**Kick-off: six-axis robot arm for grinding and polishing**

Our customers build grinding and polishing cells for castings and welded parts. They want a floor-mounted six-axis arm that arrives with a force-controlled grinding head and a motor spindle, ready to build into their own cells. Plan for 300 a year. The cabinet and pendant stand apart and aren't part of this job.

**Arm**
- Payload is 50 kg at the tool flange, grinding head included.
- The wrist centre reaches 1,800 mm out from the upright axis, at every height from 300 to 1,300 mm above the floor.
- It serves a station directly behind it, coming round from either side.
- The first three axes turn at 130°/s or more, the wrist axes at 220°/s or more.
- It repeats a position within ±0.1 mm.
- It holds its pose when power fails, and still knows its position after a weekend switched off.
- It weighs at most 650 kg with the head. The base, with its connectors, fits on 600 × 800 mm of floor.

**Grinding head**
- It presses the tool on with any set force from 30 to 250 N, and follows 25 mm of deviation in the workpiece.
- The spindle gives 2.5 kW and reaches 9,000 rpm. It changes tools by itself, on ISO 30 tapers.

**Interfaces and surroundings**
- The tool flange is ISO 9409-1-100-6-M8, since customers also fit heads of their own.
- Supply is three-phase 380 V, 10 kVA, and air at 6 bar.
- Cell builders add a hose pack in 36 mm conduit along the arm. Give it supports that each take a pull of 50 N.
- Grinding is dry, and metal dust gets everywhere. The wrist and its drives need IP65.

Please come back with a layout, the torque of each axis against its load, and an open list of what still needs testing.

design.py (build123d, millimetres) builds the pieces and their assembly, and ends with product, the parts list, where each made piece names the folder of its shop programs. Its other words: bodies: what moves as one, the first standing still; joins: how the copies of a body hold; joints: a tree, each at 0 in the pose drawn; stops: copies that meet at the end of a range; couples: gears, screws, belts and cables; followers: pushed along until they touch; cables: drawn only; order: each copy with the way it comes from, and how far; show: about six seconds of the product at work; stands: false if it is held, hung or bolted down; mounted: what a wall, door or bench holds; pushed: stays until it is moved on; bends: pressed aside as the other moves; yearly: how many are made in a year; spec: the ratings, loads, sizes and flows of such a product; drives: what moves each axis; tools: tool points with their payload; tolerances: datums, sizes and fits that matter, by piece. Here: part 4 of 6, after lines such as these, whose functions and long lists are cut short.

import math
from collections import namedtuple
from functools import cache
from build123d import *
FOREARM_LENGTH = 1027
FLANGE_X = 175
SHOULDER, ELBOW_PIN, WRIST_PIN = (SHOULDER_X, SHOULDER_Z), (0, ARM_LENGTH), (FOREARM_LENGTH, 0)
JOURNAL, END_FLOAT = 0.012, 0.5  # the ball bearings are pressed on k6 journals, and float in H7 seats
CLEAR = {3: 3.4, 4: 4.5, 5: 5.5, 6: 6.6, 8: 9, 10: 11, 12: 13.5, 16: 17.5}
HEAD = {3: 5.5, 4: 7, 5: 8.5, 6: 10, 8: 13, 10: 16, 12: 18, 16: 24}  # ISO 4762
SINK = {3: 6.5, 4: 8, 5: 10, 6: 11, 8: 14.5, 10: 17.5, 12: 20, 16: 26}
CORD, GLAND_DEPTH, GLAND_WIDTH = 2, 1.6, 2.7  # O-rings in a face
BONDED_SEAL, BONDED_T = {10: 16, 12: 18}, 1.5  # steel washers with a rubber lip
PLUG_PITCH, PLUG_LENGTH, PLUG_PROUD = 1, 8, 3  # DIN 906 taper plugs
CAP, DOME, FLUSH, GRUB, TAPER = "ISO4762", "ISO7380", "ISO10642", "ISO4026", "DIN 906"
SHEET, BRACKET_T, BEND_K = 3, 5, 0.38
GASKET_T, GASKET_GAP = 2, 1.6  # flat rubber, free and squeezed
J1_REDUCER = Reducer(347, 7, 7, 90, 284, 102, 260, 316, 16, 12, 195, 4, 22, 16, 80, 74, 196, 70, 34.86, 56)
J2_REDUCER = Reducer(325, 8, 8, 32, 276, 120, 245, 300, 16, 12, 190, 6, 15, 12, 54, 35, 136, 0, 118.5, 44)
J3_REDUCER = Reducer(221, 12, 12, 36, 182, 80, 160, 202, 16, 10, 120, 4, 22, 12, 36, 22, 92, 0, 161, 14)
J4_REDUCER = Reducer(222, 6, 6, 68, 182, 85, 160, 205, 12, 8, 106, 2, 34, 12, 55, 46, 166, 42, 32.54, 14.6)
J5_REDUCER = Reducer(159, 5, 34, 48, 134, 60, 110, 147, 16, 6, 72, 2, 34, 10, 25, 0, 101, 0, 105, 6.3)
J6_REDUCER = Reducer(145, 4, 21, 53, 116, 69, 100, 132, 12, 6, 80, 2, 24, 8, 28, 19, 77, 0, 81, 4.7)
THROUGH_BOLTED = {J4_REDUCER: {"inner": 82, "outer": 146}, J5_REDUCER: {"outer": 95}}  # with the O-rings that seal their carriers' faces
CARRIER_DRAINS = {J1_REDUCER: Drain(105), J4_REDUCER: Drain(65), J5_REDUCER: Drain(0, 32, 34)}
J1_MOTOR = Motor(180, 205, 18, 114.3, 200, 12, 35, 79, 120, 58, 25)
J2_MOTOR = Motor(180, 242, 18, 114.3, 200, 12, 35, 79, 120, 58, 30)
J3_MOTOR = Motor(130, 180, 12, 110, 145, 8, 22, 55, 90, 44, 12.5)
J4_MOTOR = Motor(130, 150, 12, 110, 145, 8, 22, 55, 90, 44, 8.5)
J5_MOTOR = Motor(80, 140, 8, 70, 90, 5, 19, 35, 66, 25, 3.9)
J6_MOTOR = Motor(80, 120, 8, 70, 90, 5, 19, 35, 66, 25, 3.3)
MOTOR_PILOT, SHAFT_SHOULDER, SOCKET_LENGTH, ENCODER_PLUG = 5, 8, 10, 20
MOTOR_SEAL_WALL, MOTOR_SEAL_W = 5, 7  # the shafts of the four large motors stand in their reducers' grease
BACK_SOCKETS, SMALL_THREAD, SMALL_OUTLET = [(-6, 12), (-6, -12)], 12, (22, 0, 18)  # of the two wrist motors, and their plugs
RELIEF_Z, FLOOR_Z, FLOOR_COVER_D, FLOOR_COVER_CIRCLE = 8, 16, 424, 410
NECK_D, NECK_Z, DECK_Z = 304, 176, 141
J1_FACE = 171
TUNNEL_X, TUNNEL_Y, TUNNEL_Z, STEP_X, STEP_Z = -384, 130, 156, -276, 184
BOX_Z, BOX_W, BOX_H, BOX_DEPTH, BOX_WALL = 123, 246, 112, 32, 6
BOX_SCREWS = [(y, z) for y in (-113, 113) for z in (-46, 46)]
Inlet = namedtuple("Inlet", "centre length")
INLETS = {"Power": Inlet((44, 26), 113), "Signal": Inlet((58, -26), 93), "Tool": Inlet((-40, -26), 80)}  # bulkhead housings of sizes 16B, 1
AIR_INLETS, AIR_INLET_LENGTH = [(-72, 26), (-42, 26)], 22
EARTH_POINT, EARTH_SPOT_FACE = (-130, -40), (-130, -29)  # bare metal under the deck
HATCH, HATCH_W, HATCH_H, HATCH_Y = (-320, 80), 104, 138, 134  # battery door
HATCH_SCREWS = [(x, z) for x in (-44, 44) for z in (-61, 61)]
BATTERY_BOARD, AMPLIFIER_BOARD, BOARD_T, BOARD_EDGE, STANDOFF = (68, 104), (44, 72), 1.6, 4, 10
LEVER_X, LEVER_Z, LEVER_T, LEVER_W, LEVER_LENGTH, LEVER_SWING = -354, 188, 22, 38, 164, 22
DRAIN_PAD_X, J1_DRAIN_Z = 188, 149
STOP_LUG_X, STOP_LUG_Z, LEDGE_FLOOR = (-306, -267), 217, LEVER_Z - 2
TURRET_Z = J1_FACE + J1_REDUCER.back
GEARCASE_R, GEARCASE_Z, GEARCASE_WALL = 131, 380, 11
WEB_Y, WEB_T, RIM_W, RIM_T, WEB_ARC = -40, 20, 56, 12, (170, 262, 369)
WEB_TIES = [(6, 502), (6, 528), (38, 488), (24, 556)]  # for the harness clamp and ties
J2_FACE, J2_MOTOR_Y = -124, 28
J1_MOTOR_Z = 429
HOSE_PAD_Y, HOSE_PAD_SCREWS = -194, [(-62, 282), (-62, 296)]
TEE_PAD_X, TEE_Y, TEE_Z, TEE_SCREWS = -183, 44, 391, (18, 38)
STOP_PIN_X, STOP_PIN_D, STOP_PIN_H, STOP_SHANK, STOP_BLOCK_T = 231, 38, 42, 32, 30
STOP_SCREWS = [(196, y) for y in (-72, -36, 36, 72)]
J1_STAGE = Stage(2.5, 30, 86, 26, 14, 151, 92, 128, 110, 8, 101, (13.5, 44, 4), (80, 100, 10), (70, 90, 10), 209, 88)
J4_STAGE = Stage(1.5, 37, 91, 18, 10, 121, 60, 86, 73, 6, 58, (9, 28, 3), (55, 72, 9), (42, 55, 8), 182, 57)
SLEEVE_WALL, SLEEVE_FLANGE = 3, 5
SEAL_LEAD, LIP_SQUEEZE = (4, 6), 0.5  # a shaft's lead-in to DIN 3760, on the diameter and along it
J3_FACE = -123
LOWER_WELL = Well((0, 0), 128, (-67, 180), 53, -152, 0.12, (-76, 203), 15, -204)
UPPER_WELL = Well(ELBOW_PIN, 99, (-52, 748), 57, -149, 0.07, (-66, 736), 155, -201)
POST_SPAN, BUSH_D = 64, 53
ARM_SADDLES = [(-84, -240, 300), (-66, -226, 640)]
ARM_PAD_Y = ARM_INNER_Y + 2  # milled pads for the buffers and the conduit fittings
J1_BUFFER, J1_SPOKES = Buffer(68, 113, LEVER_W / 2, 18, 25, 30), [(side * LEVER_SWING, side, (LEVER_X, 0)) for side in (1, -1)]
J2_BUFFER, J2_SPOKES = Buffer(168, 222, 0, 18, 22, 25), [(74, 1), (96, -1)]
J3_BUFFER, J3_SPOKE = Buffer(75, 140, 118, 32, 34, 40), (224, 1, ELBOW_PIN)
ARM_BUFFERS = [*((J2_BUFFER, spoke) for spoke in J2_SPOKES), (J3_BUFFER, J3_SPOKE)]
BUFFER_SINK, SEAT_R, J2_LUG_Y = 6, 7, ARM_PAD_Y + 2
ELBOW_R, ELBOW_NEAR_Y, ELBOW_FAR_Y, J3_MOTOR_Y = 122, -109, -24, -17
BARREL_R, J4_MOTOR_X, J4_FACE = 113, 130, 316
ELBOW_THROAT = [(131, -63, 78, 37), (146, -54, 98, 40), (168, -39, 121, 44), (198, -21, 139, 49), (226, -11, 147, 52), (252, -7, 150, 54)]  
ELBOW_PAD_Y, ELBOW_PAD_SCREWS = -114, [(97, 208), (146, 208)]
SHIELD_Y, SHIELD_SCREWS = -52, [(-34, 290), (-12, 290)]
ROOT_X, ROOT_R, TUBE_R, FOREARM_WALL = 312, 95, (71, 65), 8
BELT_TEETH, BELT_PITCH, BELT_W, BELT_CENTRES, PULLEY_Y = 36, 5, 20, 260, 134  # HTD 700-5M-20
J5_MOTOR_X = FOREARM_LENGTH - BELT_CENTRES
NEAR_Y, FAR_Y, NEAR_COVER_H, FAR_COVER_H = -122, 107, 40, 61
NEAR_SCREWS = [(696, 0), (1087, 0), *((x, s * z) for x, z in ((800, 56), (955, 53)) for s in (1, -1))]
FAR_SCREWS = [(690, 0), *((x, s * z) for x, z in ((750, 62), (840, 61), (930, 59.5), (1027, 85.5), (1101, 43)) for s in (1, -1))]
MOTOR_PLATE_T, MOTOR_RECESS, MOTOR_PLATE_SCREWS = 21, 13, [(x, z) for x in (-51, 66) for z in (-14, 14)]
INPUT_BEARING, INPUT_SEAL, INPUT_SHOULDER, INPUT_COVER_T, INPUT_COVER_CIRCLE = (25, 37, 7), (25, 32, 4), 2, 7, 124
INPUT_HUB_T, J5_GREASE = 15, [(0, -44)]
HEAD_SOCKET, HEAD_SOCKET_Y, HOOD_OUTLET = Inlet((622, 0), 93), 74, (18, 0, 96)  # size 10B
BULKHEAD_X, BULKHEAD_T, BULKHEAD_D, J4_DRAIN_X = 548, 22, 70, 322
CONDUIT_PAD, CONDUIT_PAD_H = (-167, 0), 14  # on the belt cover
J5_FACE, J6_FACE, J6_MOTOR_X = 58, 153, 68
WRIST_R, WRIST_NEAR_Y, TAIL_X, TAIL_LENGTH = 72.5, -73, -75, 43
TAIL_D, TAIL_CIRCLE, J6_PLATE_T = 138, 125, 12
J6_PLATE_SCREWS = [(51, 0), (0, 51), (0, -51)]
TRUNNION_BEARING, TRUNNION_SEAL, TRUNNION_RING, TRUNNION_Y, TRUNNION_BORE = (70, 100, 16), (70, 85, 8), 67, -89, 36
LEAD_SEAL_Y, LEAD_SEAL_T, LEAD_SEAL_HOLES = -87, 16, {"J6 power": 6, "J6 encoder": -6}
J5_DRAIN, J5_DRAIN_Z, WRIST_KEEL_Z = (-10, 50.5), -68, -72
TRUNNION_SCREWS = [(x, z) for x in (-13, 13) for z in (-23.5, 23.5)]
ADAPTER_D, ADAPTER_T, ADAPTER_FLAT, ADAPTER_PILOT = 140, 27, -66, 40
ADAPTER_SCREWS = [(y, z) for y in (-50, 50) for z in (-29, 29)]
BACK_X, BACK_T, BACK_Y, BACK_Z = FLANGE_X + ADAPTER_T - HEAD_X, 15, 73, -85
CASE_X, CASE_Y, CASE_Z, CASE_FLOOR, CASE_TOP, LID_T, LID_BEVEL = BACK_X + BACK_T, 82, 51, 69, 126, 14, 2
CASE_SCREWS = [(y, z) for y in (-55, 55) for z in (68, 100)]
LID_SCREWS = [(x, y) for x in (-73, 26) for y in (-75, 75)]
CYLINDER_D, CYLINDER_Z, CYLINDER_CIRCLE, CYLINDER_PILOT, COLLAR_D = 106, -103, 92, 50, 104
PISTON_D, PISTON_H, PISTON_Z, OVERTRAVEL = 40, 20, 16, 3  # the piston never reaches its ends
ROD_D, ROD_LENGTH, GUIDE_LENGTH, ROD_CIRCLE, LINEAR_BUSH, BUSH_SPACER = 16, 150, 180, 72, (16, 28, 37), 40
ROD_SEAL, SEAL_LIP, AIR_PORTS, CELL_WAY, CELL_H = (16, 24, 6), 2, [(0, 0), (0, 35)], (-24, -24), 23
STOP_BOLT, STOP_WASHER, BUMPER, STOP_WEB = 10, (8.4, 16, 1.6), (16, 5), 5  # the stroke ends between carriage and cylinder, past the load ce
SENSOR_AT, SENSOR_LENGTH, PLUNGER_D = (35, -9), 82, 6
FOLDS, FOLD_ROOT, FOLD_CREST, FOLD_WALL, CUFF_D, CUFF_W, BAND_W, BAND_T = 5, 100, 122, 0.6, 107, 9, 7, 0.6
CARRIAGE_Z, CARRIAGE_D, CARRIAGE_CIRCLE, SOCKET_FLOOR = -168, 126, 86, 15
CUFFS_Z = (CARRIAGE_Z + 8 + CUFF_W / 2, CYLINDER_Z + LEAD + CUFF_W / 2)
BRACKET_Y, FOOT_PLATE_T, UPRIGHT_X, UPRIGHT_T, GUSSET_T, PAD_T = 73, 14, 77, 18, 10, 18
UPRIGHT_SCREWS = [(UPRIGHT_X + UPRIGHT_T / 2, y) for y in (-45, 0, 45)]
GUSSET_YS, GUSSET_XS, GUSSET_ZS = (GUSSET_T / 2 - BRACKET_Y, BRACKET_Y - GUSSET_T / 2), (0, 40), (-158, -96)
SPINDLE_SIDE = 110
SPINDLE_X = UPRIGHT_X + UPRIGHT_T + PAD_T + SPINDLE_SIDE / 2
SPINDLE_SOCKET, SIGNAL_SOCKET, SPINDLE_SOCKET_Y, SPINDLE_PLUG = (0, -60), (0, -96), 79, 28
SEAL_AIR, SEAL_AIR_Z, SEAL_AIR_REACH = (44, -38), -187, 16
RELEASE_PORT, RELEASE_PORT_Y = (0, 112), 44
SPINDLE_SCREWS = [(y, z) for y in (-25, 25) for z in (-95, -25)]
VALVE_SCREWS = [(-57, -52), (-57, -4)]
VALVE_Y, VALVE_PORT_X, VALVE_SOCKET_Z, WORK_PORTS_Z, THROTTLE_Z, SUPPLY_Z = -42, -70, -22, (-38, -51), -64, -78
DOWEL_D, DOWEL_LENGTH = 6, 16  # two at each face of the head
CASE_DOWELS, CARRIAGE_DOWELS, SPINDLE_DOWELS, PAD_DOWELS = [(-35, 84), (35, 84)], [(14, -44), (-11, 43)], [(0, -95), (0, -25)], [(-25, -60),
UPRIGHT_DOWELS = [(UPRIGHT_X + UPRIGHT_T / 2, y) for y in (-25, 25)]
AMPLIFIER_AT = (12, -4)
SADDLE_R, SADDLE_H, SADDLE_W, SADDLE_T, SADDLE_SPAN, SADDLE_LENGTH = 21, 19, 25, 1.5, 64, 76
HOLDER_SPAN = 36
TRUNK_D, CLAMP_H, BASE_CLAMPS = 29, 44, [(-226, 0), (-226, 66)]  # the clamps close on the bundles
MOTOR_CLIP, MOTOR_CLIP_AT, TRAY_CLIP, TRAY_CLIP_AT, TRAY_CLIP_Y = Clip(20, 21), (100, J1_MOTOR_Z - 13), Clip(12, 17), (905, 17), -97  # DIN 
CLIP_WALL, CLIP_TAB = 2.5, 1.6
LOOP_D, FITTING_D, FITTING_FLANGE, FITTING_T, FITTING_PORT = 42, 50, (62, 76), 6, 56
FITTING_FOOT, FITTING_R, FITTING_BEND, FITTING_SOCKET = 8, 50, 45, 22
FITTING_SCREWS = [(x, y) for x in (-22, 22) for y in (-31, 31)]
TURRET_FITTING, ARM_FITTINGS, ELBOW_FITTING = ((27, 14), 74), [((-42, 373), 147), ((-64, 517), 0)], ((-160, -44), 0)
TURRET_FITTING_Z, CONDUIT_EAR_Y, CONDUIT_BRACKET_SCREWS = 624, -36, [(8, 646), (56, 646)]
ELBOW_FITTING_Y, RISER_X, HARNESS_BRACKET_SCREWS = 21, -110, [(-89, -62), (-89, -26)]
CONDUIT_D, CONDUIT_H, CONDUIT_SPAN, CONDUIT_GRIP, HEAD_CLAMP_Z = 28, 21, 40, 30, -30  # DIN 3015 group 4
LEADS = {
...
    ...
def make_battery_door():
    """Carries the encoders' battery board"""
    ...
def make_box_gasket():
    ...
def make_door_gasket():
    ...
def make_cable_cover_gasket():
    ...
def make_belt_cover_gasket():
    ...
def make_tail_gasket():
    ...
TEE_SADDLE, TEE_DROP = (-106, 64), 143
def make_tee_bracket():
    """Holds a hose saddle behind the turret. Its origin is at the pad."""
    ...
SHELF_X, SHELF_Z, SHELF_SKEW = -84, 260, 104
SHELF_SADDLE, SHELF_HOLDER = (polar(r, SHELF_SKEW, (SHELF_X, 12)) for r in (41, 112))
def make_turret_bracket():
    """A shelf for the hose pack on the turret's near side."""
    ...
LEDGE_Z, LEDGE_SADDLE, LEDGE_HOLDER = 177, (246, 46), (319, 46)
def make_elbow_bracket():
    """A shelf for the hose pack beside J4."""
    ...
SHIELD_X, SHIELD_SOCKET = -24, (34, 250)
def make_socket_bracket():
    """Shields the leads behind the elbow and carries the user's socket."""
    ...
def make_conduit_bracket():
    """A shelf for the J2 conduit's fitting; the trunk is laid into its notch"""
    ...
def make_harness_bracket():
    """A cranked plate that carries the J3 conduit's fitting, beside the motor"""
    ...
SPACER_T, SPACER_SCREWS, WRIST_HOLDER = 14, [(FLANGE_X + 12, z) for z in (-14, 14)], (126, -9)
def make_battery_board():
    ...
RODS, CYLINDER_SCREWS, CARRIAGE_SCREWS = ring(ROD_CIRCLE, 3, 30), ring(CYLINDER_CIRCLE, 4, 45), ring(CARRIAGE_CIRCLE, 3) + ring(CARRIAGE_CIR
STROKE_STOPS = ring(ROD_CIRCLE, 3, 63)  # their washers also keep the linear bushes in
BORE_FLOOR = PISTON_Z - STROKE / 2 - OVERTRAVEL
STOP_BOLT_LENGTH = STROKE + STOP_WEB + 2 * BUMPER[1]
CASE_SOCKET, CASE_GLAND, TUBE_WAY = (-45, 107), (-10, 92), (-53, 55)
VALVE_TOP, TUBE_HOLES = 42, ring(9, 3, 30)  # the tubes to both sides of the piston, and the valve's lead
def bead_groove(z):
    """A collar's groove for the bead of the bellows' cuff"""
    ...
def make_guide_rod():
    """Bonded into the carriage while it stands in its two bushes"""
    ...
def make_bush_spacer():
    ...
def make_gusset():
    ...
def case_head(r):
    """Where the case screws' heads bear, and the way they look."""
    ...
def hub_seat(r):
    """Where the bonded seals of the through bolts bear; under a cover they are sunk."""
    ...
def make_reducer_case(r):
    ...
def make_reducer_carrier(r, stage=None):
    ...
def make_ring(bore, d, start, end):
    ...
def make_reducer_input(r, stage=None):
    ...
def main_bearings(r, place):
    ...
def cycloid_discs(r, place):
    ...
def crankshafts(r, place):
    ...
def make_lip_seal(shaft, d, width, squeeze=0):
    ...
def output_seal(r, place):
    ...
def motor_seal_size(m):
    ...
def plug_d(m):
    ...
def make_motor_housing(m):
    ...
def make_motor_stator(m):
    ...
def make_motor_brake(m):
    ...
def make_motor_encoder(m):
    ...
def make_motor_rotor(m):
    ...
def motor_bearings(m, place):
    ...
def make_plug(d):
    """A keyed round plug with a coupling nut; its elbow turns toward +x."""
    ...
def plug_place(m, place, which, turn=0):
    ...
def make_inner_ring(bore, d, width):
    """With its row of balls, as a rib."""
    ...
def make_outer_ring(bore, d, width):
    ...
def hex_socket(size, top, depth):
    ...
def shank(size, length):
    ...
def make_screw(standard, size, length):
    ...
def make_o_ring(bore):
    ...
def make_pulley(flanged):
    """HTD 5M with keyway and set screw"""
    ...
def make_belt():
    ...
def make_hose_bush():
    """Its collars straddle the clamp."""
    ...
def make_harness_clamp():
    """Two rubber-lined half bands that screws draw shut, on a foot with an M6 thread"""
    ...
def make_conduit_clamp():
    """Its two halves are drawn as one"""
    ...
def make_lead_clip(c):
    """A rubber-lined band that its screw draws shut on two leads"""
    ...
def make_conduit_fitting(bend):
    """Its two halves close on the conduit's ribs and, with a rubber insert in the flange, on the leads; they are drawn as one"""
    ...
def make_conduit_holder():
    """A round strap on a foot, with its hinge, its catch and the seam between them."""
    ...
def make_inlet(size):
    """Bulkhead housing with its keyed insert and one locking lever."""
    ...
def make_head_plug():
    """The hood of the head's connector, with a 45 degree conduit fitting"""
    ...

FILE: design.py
def make_bulkhead_seal():
    """A split grommet, closed round the leads outside and pushed in until its lip springs out behind the bulkhead; two ribs seal in the cast bore"""
    with BuildPart() as seal:
        lip = [(0, -6), (BULKHEAD_D - 2, -6), (BULKHEAD_D + 6, -1), (BULKHEAD_D + 6, 0), (BULKHEAD_D + 1, 0)]
        ribs = [(BULKHEAD_D + over, z + step) for z in (6, 16) for over, step in ((1, -4), (6, -0.5), (6, 0.5), (1, 3))]
        turned([*lip, *ribs, (BULKHEAD_D + 1, BULKHEAD_T), (BULKHEAD_D + 14, BULKHEAD_T), (BULKHEAD_D + 14, BULKHEAD_T + 5), (0, BULKHEAD_T + 5)])
        for name, lead in LEADS.items():
            if lead.onward is not None:
                tube(0, lead.d, -6, BULKHEAD_T + 5, spots=[polar(*onward_lane(name, SEAL_WEB))], mode=CUT)
    return seal.part


def make_lead_seal():
    """A split rubber plug in the trunnion that two bolts squeeze onto the J6 leads, drawn as wide as they spread it."""
    with BuildPart() as seal:
        turned([(0, 0), (TRUNNION_BORE, 0), (TRUNNION_BORE + 3.5, 5), (TRUNNION_BORE + 3.5, LEAD_SEAL_T - 5), (TRUNNION_BORE, LEAD_SEAL_T), (0, LEAD_SEAL_T)])
        tube(0, HEAD[4], LEAD_SEAL_T, LEAD_SEAL_T + 4, spots=ring(23, 2))
        for name, offset in LEAD_SEAL_HOLES.items():
            tube(0, LEADS[name].d, 0, LEAD_SEAL_T, spots=[(0, offset)], mode=CUT)
    return seal.part


def make_guide_grommet():
    """The bundle turns loosely in it, at the back of the J4 sleeve"""
    seat = J4_REDUCER.hollow - 2 * SLEEVE_WALL + 0.08
    with BuildPart() as grommet:
        turned([(32, -15), (seat - 1.5, -15), (seat, -13.5), (seat, 0), (42, 0), (42, 12), (37, 12), (32, 7)])
    return grommet.part


def make_earth_lug():
    with BuildPart() as lug:
        prism("Z", [(0, 0, 6), (18, 0, 3)], 0, 1)
        tube(0, 6, 11, 22, "X", [(0, 3.2)])
        tube(0, CLEAR[6], 0, 1, mode=CUT)
    return lug.part


def make_valve_grommet():
    with BuildPart() as grommet:
        turned([(0, -6), (26, -6), (26, 0), (20.6, 0), (20.6, 8), (19, 10), (0, 10)])
        tube(0, 4, -6, 10, spots=TUBE_HOLES, mode=CUT)
    return grommet.part


@cache
def make_fitting(thread, length, d, height, bore):
    """A gland, socket or push-in fitting: thread, hexagon and round body."""
    with BuildPart() as fitting:
        with BuildSketch():
            RegularPolygon(d / 2, 6, major_radius=False)
        extrude(amount=0.35 * height)
        turned([*shank(thread, length), (d - 1, 0), (d - 1, height - 1), (d - 3, height), (0, height)])
        tube(0, bore, -length, height, mode=CUT)
    return fitting.part


def make_washer(bore, d, thickness):
    return make_ring(bore, d, 0, thickness)


@cache
def make_dowel(d):
    with BuildPart() as dowel:
        tube(0, d, 0, DOWEL_LENGTH)
        chamfer(dowel.edges().filter_by(GeomType.CIRCLE), d / 10)
    return dowel.part


@cache
def make_standoff():
    with BuildPart() as standoff:
        with BuildSketch():
            RegularPolygon(2.75, 6, major_radius=False)
        extrude(amount=STANDOFF)
        tube(0, 3, -3, 0)
        tube(0, 3, STANDOFF - 6, STANDOFF, mode=CUT)
    return standoff.part


def make_lock_nut():
    with BuildPart() as nut:
        with BuildSketch():
            RegularPolygon(19, 6, major_radius=False)
            Circle(16, mode=CUT)
        extrude(amount=5)
    return nut.part


def make_bellows():
    start, end = CUFFS_Z[0] + CUFF_W / 2, CUFFS_Z[1] - CUFF_W / 2
    rise = (end - start) / (2 * FOLDS)
    wall = round(FOLD_WALL * math.hypot(FOLD_CREST - FOLD_ROOT, 2 * rise) / rise)  # on the diameter
    wave = [(COLLAR_D, start), *((FOLD_CREST - wall if k % 2 else FOLD_ROOT, start + k * rise) for k in range(1, 2 * FOLDS)), (COLLAR_D, end)]
    with BuildPart() as bellows:
        turned(wave + [(d + wall, z) for d, z in wave[::-1]])
        for cuff in CUFFS_Z:
            inside = [(COLLAR_D, cuff - CUFF_W / 2), *bead_groove(cuff), (COLLAR_D, cuff + CUFF_W / 2)]
            turned([*((d - 0.6, z) for d, z in inside), (CUFF_D, cuff + CUFF_W / 2), (CUFF_D, cuff - CUFF_W / 2)])
    return bellows.part


@cache
def make_bellows_clamp():
    """A stepless band; its ear is pinched shut, and draws it into the cuff."""
    bore = CUFF_D - 0.6
    with BuildPart() as band:
        tube(bore, bore + 2 * BAND_T, -BAND_W / 2, BAND_W / 2)
        prism("Z", oblong(-4, 4, bore / 2 + 0.1, bore / 2 + 4, 1), -BAND_W / 2, BAND_W / 2)
    return band.part


def make_load_cell():
    with BuildPart() as cell:
        turned([(0, 13), (8, 13), (8, 0), (32, 0), (32, CELL_H), (8, CELL_H), (8, CELL_H + 12), (0, CELL_H + 12)])
    return cell.part


@cache
def make_stop_bolt():
    """ISO 7379"""
    with BuildPart() as bolt:
        turned([*shank(8, 13), (STOP_BOLT, 0), (STOP_BOLT, STOP_BOLT_LENGTH), (16, STOP_BOLT_LENGTH), (16, STOP_BOLT_LENGTH + 7), (0, STOP_BOLT_LENGTH + 7)])
        hex_socket(5, STOP_BOLT_LENGTH + 7, 4)
    return bolt.part


def make_stroke_sensor():
    with BuildPart() as sensor:
        with BuildSketch():
            RegularPolygon(7, 6, major_radius=False)
        extrude(amount=3)
        turned([(0, -SENSOR_LENGTH), (10, -SENSOR_LENGTH), (10, -10), (12, -10), (12, 0), (0, 0)])
        tube(0, PLUNGER_D + 0.1, -66, 3, mode=CUT)
    return sensor.part


def make_sensor_plunger():
    with BuildPart() as plunger:
        turned([(4, 0), (PLUNGER_D, 0), (PLUNGER_D, 66), (0, 66), (0, 8), (4, 8)])
    return plunger.part


def make_valve():
    """Proportional valve with its exhaust elbow, silencer, trimming knob and pilot block; its ports and socket look away, toward +y."""
    with BuildPart() as valve:
        prism("Z", oblong(CASE_X, CASE_X + 43, -72, VALVE_Y, 3), -87, VALVE_TOP)
        tube(0, 5, VALVE_Y - 6, VALVE_Y, "Y", [(VALVE_PORT_X, z) for z in (*WORK_PORTS_Z, THROTTLE_Z)], CUT)
        tube(0, 10, VALVE_Y - 10, VALVE_Y, "Y", [(VALVE_PORT_X, SUPPLY_Z)], CUT)
        tube(0, SMALL_THREAD, VALVE_Y, VALVE_Y + SOCKET_LENGTH, "Y", [(VALVE_PORT_X, VALVE_SOCKET_Z)])
        tube(0, 10, VALVE_TOP, VALVE_TOP + 7, spots=[(CASE_X + 33, -60)])
        tube(0, 7, -73, -72, "Y", [(CASE_X + 36, z) for z in (-6, -62)])
        tube(0, 14, -100, -87, spots=[(CASE_X + 16, -57)])
        tube(0, 22, -84, -72, "Y", [(CASE_X + 30, 19)])
        tube(0, 18, CASE_X + 30, CASE_X + 58, "X", [(-82, 19)])
        add(Pos(CASE_X + 30, -83, 19) * Solid.make_sphere(12))
        prism("Z", oblong(CASE_X + 42, CASE_X + 68, -68, -56, 2), -83, -63)
        tube(0, CLEAR[5], CASE_X, CASE_X + 43, "X", VALVE_SCREWS, CUT)
        tube(0, SINK[5], CASE_X + 33, CASE_X + 43, "X", VALVE_SCREWS, CUT)
    return valve.part


SPINDLE_SHAFT = [(44, -280), (44, -170), (56, -170), (56, 10), (30, 10), (30, 60), (0, 60)]


def make_spindle_body():
    half = SPINDLE_SIDE / 2
    with BuildPart() as body:
        prism("Z", panel(SPINDLE_SIDE, SPINDLE_SIDE, 18), -150, 35)
        with BuildSketch(Plane.XY.offset(-138)):
            for turn in (0, 90, 270):
                with Locations(Rot(0, 0, turn) * Pos(half, 0)), GridLocations(1, 7, 1, 11):
                    Rectangle(8, 3.5)
        extrude(amount=151, mode=CUT)
        for span in ((-138, -92), (-19, 13)):
            prism("Y", oblong(-3, 10, *span), -half, 5 - half)
        prism("X", oblong(12, 36, -148, -88, 3), half - 5, half + 5)
        tube(0, 9, half - 9, half, "X", [(-47, z) for z in (-99, -9)], CUT)
        turned([(0, 35), (92, 35), (92, 87), (88, 89), (80, 89), (80, 140), (0, 140)])
        prism("Z", panel(SPINDLE_SIDE + 3, SPINDLE_SIDE + 3, 22), 21, 35)
        tube(0, HEAD[6], 35, 39, spots=ring(118, 4, 45))
        tube(0, 5, 36, 39, spots=ring(118, 4, 45), mode=CUT)
        prism("Y", oblong(-25, 25, SIGNAL_SOCKET[1] - 16, SPINDLE_SOCKET[1] + 24, 4), half - 5, SPINDLE_SOCKET_Y)  # terminal box
        tube(0, 20, 30, RELEASE_PORT_Y, "Y", [RELEASE_PORT])
        tube(0, 10, RELEASE_PORT_Y - 10, RELEASE_PORT_Y, "Y", [RELEASE_PORT], CUT)
        tube(0, SPINDLE_PLUG - 8, SPINDLE_SOCKET_Y, SPINDLE_SOCKET_Y + SOCKET_LENGTH, "Y", [SPINDLE_SOCKET])
        tube(0, SMALL_THREAD, SPINDLE_SOCKET_Y, SPINDLE_SOCKET_Y + SOCKET_LENGTH, "Y", [SIGNAL_SOCKET])
        turned([(0, -150), (56.1, -150), (56.1, 10.05), (30.1, 10.05), (30.1, 61), (0, 61)], mode=CUT)
        tube(0, 8, -half, 15 - half, "X", SPINDLE_SCREWS, CUT)
        tube(0, DOWEL_D + 0.1, -half, 10 - half, "X", SPINDLE_DOWELS, CUT)
    return body.part


def make_spindle_flange():
    """The front end shield, with its seal air elbow."""
    with BuildPart() as flange:
        prism("Z", panel(SPINDLE_SIDE, SPINDLE_SIDE, 18), -174, -150)
        tube(0, 12, SEAL_AIR_Z - 6, -174, spots=[SEAL_AIR])
        tube(4, 10, SEAL_AIR[0], SEAL_AIR[0] + SEAL_AIR_REACH, "X", [(SEAL_AIR[1], SEAL_AIR_Z)])
        turned([(0, -174), (44.1, -174), (44.1, -170.05), (56.1, -170.05), (56.1, -150), (0, -150)], mode=CUT)
    return flange.part


def make_spindle_nose():
    with BuildPart() as nose:
        turned([(44.1, -282), (78, -282), (80, -281), (80, -230), (93, -226), (93, -174), (44.1, -174)])
        prism("Z", panel(SPINDLE_SIDE, SPINDLE_SIDE, 18), -179, -174)
        tube(0, 44.1, -179, -174, mode=CUT)
        tube(0, 12, -179, -174, spots=[SEAL_AIR], mode=CUT)
    return nose.part


def make_spindle_shaft():
    """With an ISO 30 taper"""
    with BuildPart() as shaft:
        turned([(0, -232), (17.75, -232), (31.75, -280), *SPINDLE_SHAFT])
    return shaft.part


def make_spindle_union():
    """Cap of the tool release cylinder, with a rotary coolant union that dry grinding leaves unconnected."""
    with BuildPart() as union:
        turned([(0, 140), (82, 140), (82, 152), (78, 154), (40, 154), (36, 161), (16, 162), (16, 182), (27, 182), (27, 224), (13, 229), (13, 277), (0, 277)])
        with BuildSketch(Plane.XY.offset(182)):
            RegularPolygon(17, 6)
        extrude(amount=8)
        tube(0, 12, 0, 19, "X", [(0, 216)])
    return union.part


# ================================================================ where things sit
def on(frame, way, level, spots=CENTRE):
    return [frame * place for place in at(way, level, spots)]


def one(frame, way, level, spot=(0, 0), turn=0):
    return on(frame, way, level, [spot])[0] * Rot(0, 0, turn)


def heading(frame, way):
    return [round(v, 6) for v in (frame * Pos(*WAYS.get(way, way))).position - frame.position]


def point(frame, *where):
    return [round(v, 3) for v in (frame * Pos(*where)).position]


# Each axis: its reducer and motor, the links that carry case and carrier, and the places of case, carrier and motor shaft.
Drive = namedtuple("Drive", "reducer motor stage housing output case carrier shaft sockets_turn plug_turns")
J1 = Drive(J1_REDUCER, J1_MOTOR, J1_STAGE, "turret", "base", one(GROUND, "+Z", J1_FACE), one(GROUND, "+Z", J1_FACE), one(GROUND, "+Z", J1_MOTOR_Z, J1_PINION, -90), -90, (0, -40))
J2 = Drive(J2_REDUCER, J2_MOTOR, None, "turret", "lower arm", one(GROUND, "+Y", J2_FACE, SHOULDER), one(ARM, "+Y", J2_FACE), one(GROUND, "+Y", J2_MOTOR_Y, SHOULDER), 90, (70, 70))
J3 = Drive(J3_REDUCER, J3_MOTOR, None, "elbow", "lower arm", one(ELBOW, "+Y", J3_FACE), one(ARM, "+Y", J3_FACE, ELBOW_PIN), one(ELBOW, "+Y", J3_MOTOR_Y), 180, (75, 75))
J4 = Drive(J4_REDUCER, J4_MOTOR, J4_STAGE, "elbow", "forearm", one(FOREARM, "-X", J4_FACE), one(FOREARM, "-X", J4_FACE), one(ELBOW, "-X", J4_MOTOR_X, J4_PINION), 90, (180, 180))
J5 = Drive(J5_REDUCER, J5_MOTOR, None, "forearm", "wrist", one(FOREARM, "+Y", J5_FACE, WRIST_PIN), one(WRIST, "+Y", J5_FACE), one(FOREARM, "+Y", FAR_Y + MOTOR_RECESS, (J5_MOTOR_X, 0)) * Rot(180, 0, 0), 180, ())
J6 = Drive(J6_REDUCER, J6_MOTOR, None, "wrist", "flange", one(WRIST, "-X", J6_FACE), one(WRIST, "-X", J6_FACE, turn=-90), one(WRIST, "-X", J6_MOTOR_X), 180, ())
DRIVES = {"J1": J1, "J2": J2, "J3": J3, "J4": J4, "J5": J5, "J6": J6}


def motor_at(j):
    return j.shaft * Rot(0, 0, j.sockets_turn)


def plug_at(j, which):
    return plug_place(j.motor, motor_at(j), which, *j.plug_turns[which : which + 1])


def pinion_at(j):
    return one(j.shaft, "-Z", -SHAFT_SHOULDER)


def gear_bearing_at(j):
    return one(j.case, "-Z", j.reducer.quill_end)


def case_ring(j):
    level = j.reducer.front - GLAND_DEPTH / 2 if j is J5 else j.reducer.back + GLAND_DEPTH / 2
    return j.case * Pos(0, 0, level) * make_o_ring(j.reducer.spigot)


def motor_ring(j):
    return j.shaft * Pos(0, 0, -GLAND_DEPTH / 2) * make_o_ring(math.ceil(j.motor.spigot))


def motor_seal(j):
    """Its lip faces the grease"""
    return one(j.shaft, "-Z", MOTOR_SEAL_W - MOTOR_PILOT) * make_lip_seal(*motor_seal_size(j.motor), LIP_SQUEEZE)


def drain_ring(j):
    drain = CARRIER_DRAINS[j.reducer]
    return j.carrier * Pos(drain.radius, 0, GLAND_DEPTH / 2) * make_o_ring(drain.ring)


def carrier_ring(j, which):
    return j.carrier * Pos(0, 0, GLAND_DEPTH / 2) * make_o_ring(THROUGH_BOLTED[j.reducer][which])


def bolt_seals(j):
    r = j.reducer
    washer = make_washer(r.hub_screw, BONDED_SEAL[r.hub_screw], BONDED_T)
    return [place * washer for place in on(j.carrier, "+Z", hub_seat(r), hub_holes(r))]


def buffer_at(frame, way, floor, b, spoke):
    return one(frame, way, floor, *swung([buffer_centre(b)], *spoke), spoke[0] if way == "+Z" else -spoke[0])


BOX = one(GROUND, "-X", TUNNEL_X - GASKET_GAP, (0, BOX_Z))
DOOR = one(GROUND, "+Y", HATCH_Y + GASKET_GAP, HATCH)
BATTERY = one(DOOR, "-Z", -STANDOFF)
LEVER = Pos(LEVER_X, 0, LEVER_Z)
LEVER_BUFFERS = [buffer_at(GROUND, "+Z", LEDGE_FLOOR, J1_BUFFER, spoke) for spoke in J1_SPOKES]
*SHOULDER_BUFFERS, ELBOW_BUFFER = (buffer_at(ARM, "+Y", ARM_PAD_Y, b, spoke) for b, spoke in ARM_BUFFERS)

BUFFER_SEATS = [("J1", "base", J1_BUFFER, LEVER_BUFFERS), ("J2", "lower arm", J2_BUFFER, SHOULDER_BUFFERS), ("J3", "lower arm", J3_BUFFER, [ELBOW_BUFFER])]
STOP_PIN = Pos(STOP_PIN_X, 0, TURRET_Z - STOP_BLOCK_T)
TEE = one(GROUND, "-Y", TEE_Y + BRACKET_T, (TEE_PAD_X, TEE_Z))
SHELF, LEDGE, SHIELD = one(GROUND, "-Y", HOSE_PAD_Y), one(ELBOW, "-Y", ELBOW_PAD_Y), one(ELBOW, "-Y", SHIELD_Y)
WRIST_BRACKET = one(WRIST, "-Y", ADAPTER_FLAT - SPACER_T)
SADDLES = [one(TEE, "+Y", BRACKET_T - TEE_DROP, TEE_SADDLE), one(SHELF, "+Y", SHELF_Z + BRACKET_T, SHELF_SADDLE, -SHELF_SKEW), *(one(ARM, "-Y", y, (x, z)) for x, y, z in ARM_SADDLES), one(LEDGE, "+Y", LEDGE_Z + BRACKET_T, LEDGE_SADDLE)]
SADDLE_SEATS = [("Tee", "turret", 8, SADDLES[:1]), ("Turret", "turret", 8, SADDLES[1:2]), ("Arm", "lower arm", 10, SADDLES[2:4]), ("Elbow", "elbow", 8, SADDLES[4:])]
HOLDERS = [one(SHELF, "+Y", SHELF_Z + BRACKET_T, SHELF_HOLDER, -SHELF_SKEW), one(LEDGE, "+Y", LEDGE_Z + BRACKET_T, LEDGE_HOLDER), one(WRIST_BRACKET, "+Z", SHEET, WRIST_HOLDER, 90)]
WELLS = (LOWER_WELL, UPPER_WELL)
BUSH_CLAMPS = [one(ARM, "-Y", w.post, w.clamp, w.turn) for w in WELLS]
HARNESS_BRACKET = one(ELBOW, "+Y", ELBOW_FAR_Y)
HARNESS_CLAMPS = {
    "base": [one(GROUND, "+Z", FLOOR_Z, spot, -90) for spot in BASE_CLAMPS],
    "turret": [one(GROUND, "+Y", WEB_Y + WEB_T / 2, WEB_TIES[0], 180)],
}
FITTINGS = [one(GROUND, "+Z", TURRET_FITTING_Z, *TURRET_FITTING), *(one(ARM, "+Y", ARM_PAD_Y, spot, -turn) for spot, turn in ARM_FITTINGS), one(ELBOW, "+Y", ELBOW_FITTING_Y, ELBOW_FITTING[0], -ELBOW_FITTING[1])]
FITTING_SEATS = [("Turret", "turret", 12, FITTINGS[:1]), ("Arm", "lower arm", 16, FITTINGS[1:3]), ("Elbow", "elbow", 12, FITTINGS[3:])]
MOTOR_CLIPS = [one(GROUND, way, level, MOTOR_CLIP_AT, math.copysign(90, level)) for way, level in TABLE_SIDES.items()]
WRIST_CLIP = one(FOREARM, "-Y", TRAY_CLIP_Y, TRAY_CLIP_AT, -90)
EARTH_LUG = one(GROUND, "-Z", DECK_Z, EARTH_POINT, -90)
USER_SOCKET = one(ELBOW, "-X", SHIELD_X, (SHIELD_Y - BRACKET_T + SHIELD_SOCKET[0], SHIELD_SOCKET[1]))
J5_PLATE = one(FOREARM, "+Y", FAR_Y, (J5_MOTOR_X, 0))
PULLEYS = on(FOREARM, "+Y", PULLEY_Y, [(J5_MOTOR_X, 0), WRIST_PIN])
INPUT_COVER = one(J5.case, "+Z", J5_REDUCER.length)
HEAD_CONNECTOR = one(FOREARM, "+Y", HEAD_SOCKET_Y, HEAD_SOCKET.centre)
CABLE_COVER, BELT_COVER = (FOREARM * Pos(FOREARM_LENGTH, y, 0) for y in (NEAR_Y - GASKET_GAP, FAR_Y + GASKET_GAP))
TRUNNION, TRUNNION_SEAT = one(WRIST, "-Y", WRIST_NEAR_Y + 4), one(FOREARM, "-Y", TRUNNION_Y, WRIST_PIN)
TAIL, J6_PLATE = one(WRIST, "-X", TAIL_X - GASKET_GAP), one(WRIST, "+X", J6_MOTOR_X)
FLANGE, ADAPTER, BACK = one(WRIST, "+X", J6_FACE), one(WRIST, "+X", FLANGE_X), one(TOOL, "+X", BACK_X)
LID, CARRIAGE, UPRIGHT = one(TOOL, "+Z", CASE_TOP + GASKET_GAP), one(TOOL, "+Z", CARRIAGE_Z), one(TOOL, "+X", UPRIGHT_X)
AMPLIFIER = one(LID, "-Z", -STANDOFF, AMPLIFIER_AT)
SPINDLE = TOOL * Pos(SPINDLE_X, 0, 0)
SPINDLE_LEAD = one(SPINDLE, "+Y", SPINDLE_SOCKET_Y, SPINDLE_SOCKET, 180)
SIGNAL_LEAD = one(SPINDLE, "+Y", SPINDLE_SOCKET_Y, SIGNAL_SOCKET, 180)
VALVE_LEAD = one(TOOL, "+Y", VALVE_Y, (VALVE_PORT_X, VALVE_SOCKET_Z), -90)
CONDUIT_CLAMPS = {"forearm": one(BELT_COVER, "+Y", FAR_COVER_H + CONDUIT_PAD_H, CONDUIT_PAD, -90), "flange": one(TOOL, "+Y", BACK_Y, (BACK_X + BACK_T / 2, HEAD_CLAMP_Z), -90)}
STOP_BOLTS = on(TOOL, "-Z", CYLINDER_Z - STOP_WASHER[2], STROKE_STOPS)
PAD = one(UPRIGHT, "+Z", UPRIGHT_T)
HEAD_DOWELS = on(BACK, "+Z", BACK_T, CASE_DOWELS) + on(CARRIAGE, "+Z", 0, CARRIAGE_DOWELS + UPRIGHT_DOWELS) + on(PAD, "-Z", 0, PAD_DOWELS) + on(PAD, "+Z", PAD_T, SPINDLE_DOWELS)

# Screws: standard, size, length, the body that carries them, and their places.
SCREWS = {
    **{f"{n} case screw": (CAP, j.reducer.screw, length, j.housing, on(j.case, *case_head(j.reducer)[::-1], case_holes(j.reducer))) for (n, j), length in zip(DRIVES.items(), (90, 30, 30, 70, 20, 35))},
    "J1 carrier screw": (CAP, 16, 55, "base", at("-Z", DECK_Z, hub_holes(J1_REDUCER))),
    **{f"{n} carrier screw": (CAP, 12, 30, "lower arm", on(j.carrier, "-Z", -13, hub_holes(j.reducer))) for n, j in (("J2", J2), ("J3", J3))},
    **{f"{n} carrier screw": (CAP, j.reducer.hub_screw, length, j.output, on(j.carrier, "+Z", hub_seat(j.reducer) + BONDED_T, hub_holes(j.reducer))) for n, j, length in (("J4", J4, 100), ("J5", J5, 65))},
    "J6 carrier screw": (CAP, 8, 20, "flange", on(J6.carrier, "-Z", -10, hub_holes(J6_REDUCER))),
    **{f"{n} motor screw": (CAP, j.motor.screw, length, j.housing, on(j.shaft, "+Z", j.motor.flange, motor_holes(j.motor))) for (n, j), length in zip(DRIVES.items(), (35, 35, 25, 25, 16, 16))},
    **{f"{n} gear screw": (CAP, j.stage.screw, length, f"{n} input", on(j.case, "+Z", j.stage.seat + j.stage.web, ring(j.stage.circle, 6))) for n, j, length in (("J1", J1, 25), ("J4", J4, 20))},
    **{f"{n} pinion screw": (CAP, j.motor.screw, length, f"{n} rotor", on(pinion_at(j), "+Z", washer_seat(j.motor) + j.stage.washer[2])) for n, j, length in (("J1", J1, 30), ("J4", J4, 20))},
    **{f"{n} sleeve screw": (CAP, 5, 16, j.output, on(j.carrier, "-Z", -SLEEVE_FLANGE, ring(j.stage.sleeve_circle, 4))) for n, j in (("J1", J1), ("J4", J4))},
    **{f"{body.capitalize()} clamp screw": (DOME, 6, length, body, [one(p, "-Z", -grip) for p in places]) for (body, places), (grip, length) in zip(HARNESS_CLAMPS.items(), ((FLOOR_Z - RELIEF_Z, 16), (WEB_T, 30)))},
    **{f"{name} fitting screw": (CAP, 5, length, body, [p for f in places for p in on(f, "+Z", FITTING_T, FITTING_SCREWS)]) for name, body, length, places in FITTING_SEATS},
    **{f"{n} buffer screw": (CAP, 5, b.screw, body, [p for f in places for p in on(f, "+Z", b.height - BUFFER_SINK, buffer_screws(b))]) for n, body, b, places in BUFFER_SEATS},
    "Motor clip screw": (DOME, 6, 12, "turret", [one(p, "+Z", CLIP_TAB) for p in MOTOR_CLIPS]),
    "Wrist clip screw": (DOME, 6, 12, "forearm", on(WRIST_CLIP, "+Z", CLIP_TAB)),
    **{f"{body.capitalize()} conduit screw": (CAP, 6, 40, body, on(p, "+Z", CONDUIT_GRIP, ring(CONDUIT_SPAN, 2))) for body, p in CONDUIT_CLAMPS.items()},
    "Floor cover screw": (DOME, 5, 10, "base", at("-Z", RELIEF_Z - SHEET, FLOOR_COVER_SCREWS)),
    "Box screw": (CAP, 6, 30, "base", on(BOX, "+Z", 20, BOX_SCREWS)),
    "Inlet screw": (CAP, 4, 12, "base", [p for inlet in INLETS.values() for p in on(BOX, "+Z", BOX_DEPTH + 4, inlet_screws(inlet))]),
    "Earth screw": (CAP, 6, 12, "base", on(EARTH_LUG, "+Z", 1.7)),
    "J1 drain plug": (TAPER, 10, PLUG_LENGTH, "base", at("+X", DRAIN_PAD_X - 1, [(0, J1_DRAIN_Z)])),
    "J4 drain plug": (TAPER, 8, PLUG_LENGTH, "forearm", on(FOREARM, "+Y", ROOT_R, [(J4_DRAIN_X, 0)])),
    "J5 drain plug": (TAPER, 8, PLUG_LENGTH, "wrist", on(WRIST, "-Z", J5_DRAIN_Z, [J5_DRAIN])),
    "J5 grease plug": (TAPER, 8, PLUG_LENGTH, "forearm", on(INPUT_COVER, "+Z", INPUT_HUB_T, J5_GREASE)),
    "Harness bracket screw": (CAP, 6, 14, "elbow", on(ELBOW, "+Y", ELBOW_FAR_Y + BRACKET_T, HARNESS_BRACKET_SCREWS)),
    "Conduit bracket screw": (CAP, 6, 16, "turret", at("+Y", CONDUIT_EAR_Y + BRACKET_T, CONDUIT_BRACKET_SCREWS)),
    "Door screw": (DOME, 5, 12, "base", on(DOOR, "+Z", SHEET, HATCH_SCREWS)),
    "Battery board screw": (DOME, 3, 6, "base", on(BATTERY, "+Z", BOARD_T, board_holes(BATTERY_BOARD))),
    "Lever screw": (CAP, 8, 65, "base", on(LEVER, "+Z", LEVER_T + 6.3)),
    "Stop block screw": (CAP, 12, 35, "turret", at("-Z", TURRET_Z - 17, STOP_SCREWS)),
    "Turret grease plug": (TAPER, 10, PLUG_LENGTH, "turret", at("+Y", J2_MOTOR_Y - 5, J2_GREASE + J2_DRAIN) + at("+Z", GEARCASE_Z + 4, J1_GREASE)),
    "Turret bracket screw": (DOME, 6, 16, "turret", on(SHELF, "+Z", BRACKET_T, HOSE_PAD_SCREWS) + at("-X", TEE_PAD_X - BRACKET_T, [(TEE_Y - y, TEE_Z) for y in TEE_SCREWS])),
    **{f"{name} saddle screw": (DOME, 5, length, body, [p for s in places for p in on(s, "+Z", SADDLE_T, ring(SADDLE_SPAN, 2))]) for name, body, length, places in SADDLE_SEATS},
    **{f"{body.capitalize()} holder screw": (DOME, 5, 12, body, on(p, "-Z", -t, ring(HOLDER_SPAN, 2))) for body, p, t in zip(("turret", "elbow", "flange"), HOLDERS, (BRACKET_T, BRACKET_T, SHEET))},
    "Well cover screw": (FLUSH, 4, 12, "lower arm", [p for w in WELLS for p in on(ARM, "-Y", w.floor - SHEET, cover_screws(w))]),
    "Bush clamp screw": (DOME, 6, 12, "lower arm", [p for c in BUSH_CLAMPS for p in on(c, "+Z", SHEET, ring(POST_SPAN, 2))]),
    "Elbow grease plug": (TAPER, 10, PLUG_LENGTH, "elbow", on(ELBOW, "+Y", ELBOW_FAR_Y, J3_GREASE) + on(ELBOW, "-X", ELBOW_THROAT[0][0], J4_GREASE)),
    "Elbow bracket screw": (DOME, 6, 16, "elbow", on(LEDGE, "+Z", BRACKET_T, ELBOW_PAD_SCREWS) + on(ELBOW, "-X", J4_MOTOR_X - BRACKET_T, SHIELD_SCREWS)),
    "J5 plate screw": (CAP, 5, 35, "forearm", on(J5_PLATE, "+Z", MOTOR_PLATE_T, MOTOR_PLATE_SCREWS)),
    "Input cover screw": (CAP, 4, 16, "forearm", on(INPUT_COVER, "+Z", INPUT_COVER_T, ring(INPUT_COVER_CIRCLE, 6))),
    "Head socket screw": (CAP, 4, 12, "forearm", on(FOREARM, "+Y", HEAD_SOCKET_Y + 4, inlet_screws(HEAD_SOCKET))),
    **{f"{body} set screw": (GRUB, 5, 10, body, on(p, "+Y", J5_MOTOR.shaft / 2 + 9.99, [(0, 11)])) for body, p in zip(("J5 rotor", "J5 input"), PULLEYS)},
    "Cable cover screw": (CAP, 5, 30, "forearm", on(FOREARM, "-Y", NEAR_Y - GASKET_GAP - 20, NEAR_SCREWS)),
    "Belt cover screw": (CAP, 4, 12, "forearm", on(FOREARM, "+Y", FAR_Y + GASKET_GAP + 5, FAR_SCREWS)),
    "Trunnion screw": (CAP, 6, 40, "wrist", on(TRUNNION, "+Z", 28, TRUNNION_SCREWS)),
    "J6 plate screw": (CAP, 5, 16, "wrist", on(J6_PLATE, "+Z", 6, J6_PLATE_SCREWS)),
    "Tail screw": (CAP, 4, 16, "wrist", on(TAIL, "+Z", 8, ring(TAIL_CIRCLE, 6, 30))),
    "Adapter screw": (CAP, 8, 30, "flange", on(ADAPTER, "+Z", 18, FLANGE_SCREWS)),
    "Spacer screw": (DOME, 6, 25, "flange", on(WRIST_BRACKET, "+Z", SHEET, SPACER_SCREWS)),
    "Back plate screw": (CAP, 8, 20, "flange", on(BACK, "+Z", 6, ADAPTER_SCREWS)),
    "Valve case screw": (CAP, 8, 25, "flange", on(BACK, "-Z", 0, CASE_SCREWS)),
    "Valve screw": (CAP, 5, 40, "flange", on(BACK, "+Z", BACK_T + 33, VALVE_SCREWS)),
    "Cylinder screw": (CAP, 6, 30, "flange", on(TOOL, "+Z", CASE_FLOOR, CYLINDER_SCREWS)),
    "Air plug": (GRUB, 6, 8, "flange", on(TOOL, "+Y", CYLINDER_D / 2 - 0.5, [(0, BORE_FLOOR + 3)])),
    "Lid screw": (CAP, 5, 16, "flange", on(LID, "+Z", 8, LID_SCREWS)),
    "Amplifier screw": (DOME, 3, 6, "flange", on(AMPLIFIER, "+Z", BOARD_T, board_holes(AMPLIFIER_BOARD))),
    "Piston screw": (CAP, 8, 20, "carriage", on(TOOL, "+Z", PISTON_Z + 10)),
    "Rod screw": (CAP, 8, 16, "carriage", on(CARRIAGE, "-Z", 9, RODS + CENTRE)),
    "Plunger screw": (CAP, 4, 40, "carriage", on(CARRIAGE, "-Z", 9, [SENSOR_AT])),
    "Foot plate screw": (CAP, 8, 16, "carriage", on(CARRIAGE, "-Z", -5, CARRIAGE_SCREWS)),
    "Upright screw": (CAP, 8, 16, "carriage", on(CARRIAGE, "-Z", -5, UPRIGHT_SCREWS)),
    "Gusset screw": (CAP, 4, 16, "carriage", on(CARRIAGE, "-Z", -8, [(x, y) for x in GUSSET_XS for y in GUSSET_YS]) + on(UPRIGHT, "+Z", 8, [(y, z) for y in GUSSET_YS for z in GUSSET_ZS])),
    "Spindle screw": (CAP, 8, 40, "carriage", on(UPRIGHT, "-Z", 9, SPINDLE_SCREWS)),
}
# Thread lock holds short screws, those that turn, and those on the grinding head; it also seals plugs and through threads.
LOCKED = [name for name, (standard, _, _, body, _) in SCREWS.items() if standard != CAP or body in ("flange", "carriage") or body[:2] in DRIVES]
LOCKED += ["Inlet screw", "Lever screw", "J5 plate screw", "Standoff", "Stop bolt", "J4 carrier screw", "J5 carrier screw", "J5 case screw", "Turret fitting screw", "Elbow fitting screw", *(f"{n} buffer screw" for n, *_ in BUFFER_SEATS)]


def screws(name):
    standard, size, length, _, places = SCREWS[name]
    return [place * make_screw(standard, size, length) for place in places]


if __name__ == "__main__":
    saddle, bush_clamp, rod, gusset = make_hose_saddle(), make_bush_clamp(), make_guide_rod(), make_gusset()
    bush, linear_bush = make_hose_bush(), make_washer(LINEAR_BUSH[0] + 0.04, *LINEAR_BUSH[1:])
    spacer, bumper, stop_washer = make_bush_spacer(), make_washer(STOP_BOLT - 0.4, *BUMPER), make_washer(*STOP_WASHER)
    j1_buffer, j2_buffer = make_j1_buffer(), make_j2_buffer()
    assembly = Compound(children=[
        GROUND * make_base(),  # Base-1
        one(GROUND, "-Z", RELIEF_Z) * make_floor_cover(),  # Floor cover-1
        *[place * make_harness_clamp() for places in HARNESS_CLAMPS.values() for place in places],  # Harness clamp
        BOX * make_connector_box(),  # Connector box-1
        one(BOX, "+Z", BOX_DEPTH) * make_inlet(INLETS["Power"]),  # Power connector-1
        one(BOX, "+Z", BOX_DEPTH) * make_inlet(INLETS["Signal"]),  # Signal connector-1
        one(BOX, "+Z", BOX_DEPTH) * make_inlet(INLETS["Tool"]),  # Tool connector-1
        *[place * make_fitting(12, AIR_INLET_LENGTH, 17, 12, 6.1) for place in on(BOX, "+Z", BOX_DEPTH, AIR_INLETS)],  # Air inlet
        EARTH_LUG * make_earth_lug(),  # Earth lug-1
        one(EARTH_LUG, "+Z", 1) * make_washer(6.4, 11, 0.7),  # Earth washer-1
        one(BOX, "+Z", -GASKET_GAP) * make_box_gasket(),  # Box gasket-1
        one(DOOR, "+Z", -GASKET_GAP) * make_door_gasket(),  # Door gasket-1
        DOOR * make_battery_door(),  # Battery door-1
        BATTERY * make_battery_board(),  # Battery board-1
        *[place * make_standoff() for place in on(BATTERY, "+Z", -STANDOFF, board_holes(BATTERY_BOARD)) + on(AMPLIFIER, "+Z", -STANDOFF, board_holes(AMPLIFIER_BOARD))],  # Standoff, thread lock
        LEVER * make_stop_lever(),  # Stop lever-1
        LEVER * make_lever_pin(),  # Lever pin-1
        *[place * j1_buffer for place in LEVER_BUFFERS],  # J1 buffer
        GROUND * make_turret(),  # Turret-1
        Pos(0, 0, TURRET_Z) * make_stop_block(),  # Stop block-1
        STOP_PIN * make_stop_pin(),  # Stop pin-1
        Pos(0, 0, J1_FACE + J1_STAGE.sleeve) * make_sleeve_ring(),  # Sleeve ring-1
        TEE * make_tee_bracket(),  # Tee bracket-1
        SHELF * make_turret_bracket(),  # Turret bracket-1
        Pos(0, 0, TURRET_FITTING_Z - BRACKET_T) * make_conduit_bracket(),  # Conduit bracket-1
        *[place * saddle for place in SADDLES],  # Hose saddle
        *[place * make_conduit_holder() for place in HOLDERS],  # Conduit holder
        ARM * make_lower_arm(),  # Lower arm-1
        one(ARM, "-Y", LOWER_WELL.floor) * make_shoulder_cover(),  # Shoulder cover-1
        one(ARM, "-Y", UPPER_WELL.floor, ELBOW_PIN) * make_elbow_cover(),  # Elbow cover-1
        *[place * bush_clamp for place in BUSH_CLAMPS],  # Bush clamp
        *[one(place, "+Y", 0, (0, -26)) * bush for place in BUSH_CLAMPS],  # Hose bush
        *[place * j2_buffer for place in SHOULDER_BUFFERS],  # J2 buffer
        ELBOW_BUFFER * make_j3_buffer(),  # J3 buffer-1
        *[place * make_conduit_fitting(FITTING_BEND) for place in FITTINGS[:2]],  # Conduit elbow
        *[place * make_conduit_fitting(0) for place in FITTINGS[2:]],  # Conduit flange
        *[place * make_lead_clip(MOTOR_CLIP) for place in MOTOR_CLIPS],  # Motor lead clip
        WRIST_CLIP * make_lead_clip(TRAY_CLIP),  # Wrist lead clip-1
        ELBOW * make_elbow(),  # Elbow housing-1
        LEDGE * make_elbow_bracket(),  # Elbow bracket-1
        SHIELD * make_socket_bracket(),  # Socket bracket-1
        HARNESS_BRACKET * make_harness_bracket(),  # Harness bracket-1
        USER_SOCKET * make_fitting(32, 12, 42, 18, 22),  # User socket-1
        one(USER_SOCKET, "-Z", -BRACKET_T) * make_lock_nut(),  # Socket nut-1
        FOREARM * make_forearm(),  # Forearm-1
        one(J4.carrier, "+Z", J4_STAGE.sleeve) * make_guide_grommet(),  # Harness grommet-1
        one(FOREARM, "+X", BULKHEAD_X) * make_bulkhead_seal(),  # Bulkhead seal-1
        one(FOREARM, "-Y", NEAR_Y, WRIST_PIN) * make_cable_cover_gasket(),  # Cable cover gasket-1
        one(FOREARM, "+Y", FAR_Y, WRIST_PIN) * make_belt_cover_gasket(),  # Belt cover gasket-1
        CABLE_COVER * make_cable_cover(),  # Cable cover-1
        one(CABLE_COVER, "-Y", -NEAR_COVER_H) * make_cap(),  # Cap-1
        BELT_COVER * make_belt_cover(),  # Belt cover-1
        J5_PLATE * make_j5_motor_plate(),  # J5 motor plate-1
        INPUT_COVER * make_j5_input_cover(),  # J5 input cover-1
        one(INPUT_COVER, "+Z", GLAND_DEPTH / 2) * make_o_ring(J5_REDUCER.carrier + 3),  # Input cover O-ring-1
        one(INPUT_COVER, "+Z", INPUT_SHOULDER) * make_outer_ring(*INPUT_BEARING),  # Input bearing outer ring-1
        one(INPUT_COVER, "+Z", INPUT_SHOULDER) * make_inner_ring(*INPUT_BEARING),  # Input bearing inner ring-1

        one(INPUT_COVER, "-Z", INPUT_SHOULDER + INPUT_BEARING[2] + END_FLOAT + INPUT_SEAL[2]) * make_lip_seal(*INPUT_SEAL),  # Input seal-1
        PULLEYS[0] * make_pulley(True),  # Pulley-1
        PULLEYS[1] * make_pulley(False),  # Plain pulley-1
        PULLEYS[0] * make_belt(),  # Belt-1
        HEAD_CONNECTOR * make_inlet(Inlet((0, 0), HEAD_SOCKET.length)),  # Head socket-1
        HEAD_CONNECTOR * make_head_plug(),  # Head plug-1
        *[place * make_conduit_clamp() for place in CONDUIT_CLAMPS.values()],  # Conduit clamp
        one(TOOL, "+Y", CASE_Y, CASE_GLAND) * make_fitting(16, 8, 20, 24, LEADS["signal"].d),  # Cable gland-1
        TRUNNION_SEAT * make_outer_ring(*TRUNNION_BEARING),  # J5 bearing outer ring-1
        TRUNNION_SEAT * make_inner_ring(*TRUNNION_BEARING),  # J5 bearing inner ring-1
        WRIST * make_wrist(),  # Wrist body-1
        TRUNNION * make_trunnion(),  # Trunnion-1
        one(TRUNNION_SEAT, "-Z", -1) * make_lip_seal(*TRUNNION_SEAL, LIP_SQUEEZE),  # Trunnion seal-1
        one(TRUNNION, "+Z", GLAND_DEPTH / 2) * make_o_ring(TRUNNION_RING),  # Trunnion O-ring-1
        one(WRIST, "-Y", LEAD_SEAL_Y) * make_lead_seal(),  # Lead seal-1
        one(WRIST, "-X", TAIL_X) * make_tail_gasket(),  # Tail gasket-1
        TAIL * make_motor_cover(),  # Motor cover-1
        J6_PLATE * make_j6_motor_plate(),  # J6 motor plate-1
        FLANGE * make_tool_flange(),  # Tool flange-1
        J1.case * make_reducer_case(J1_REDUCER),  # J1 reducer case-1
        J1.carrier * make_reducer_carrier(J1_REDUCER, J1_STAGE),  # J1 reducer carrier-1
        J1.case * make_reducer_input(J1_REDUCER, J1_STAGE),  # J1 reducer input-1
        output_seal(J1_REDUCER, J1.case),  # J1 reducer seal-1
        *main_bearings(J1_REDUCER, J1.case),  # J1 main bearing
        *cycloid_discs(J1_REDUCER, J1.carrier),  # J1 cycloid disc
        *crankshafts(J1_REDUCER, J1.carrier),  # J1 crankshaft
        motor_at(J1) * make_motor_housing(J1_MOTOR),  # J1 motor housing-1
        motor_at(J1) * make_motor_stator(J1_MOTOR),  # J1 motor stator-1
        motor_at(J1) * make_motor_brake(J1_MOTOR),  # J1 brake-1
        motor_at(J1) * make_motor_encoder(J1_MOTOR),  # J1 encoder-1
        J1.shaft * make_motor_rotor(J1_MOTOR),  # J1 motor rotor-1
        *motor_bearings(J1_MOTOR, J1.shaft),  # J1 motor bearing
        motor_seal(J1),  # J1 motor seal-1
        case_ring(J1),  # J1 case O-ring-1
        motor_ring(J1),  # J1 motor O-ring-1
        plug_at(J1, 0) * make_plug(plug_d(J1_MOTOR)),  # J1 power plug-1
        plug_at(J1, 1) * make_plug(ENCODER_PLUG),  # J1 encoder plug-1
        one(J1.case, "+Z", J1_STAGE.seat) * make_j1_centre_gear(),  # J1 centre gear-1
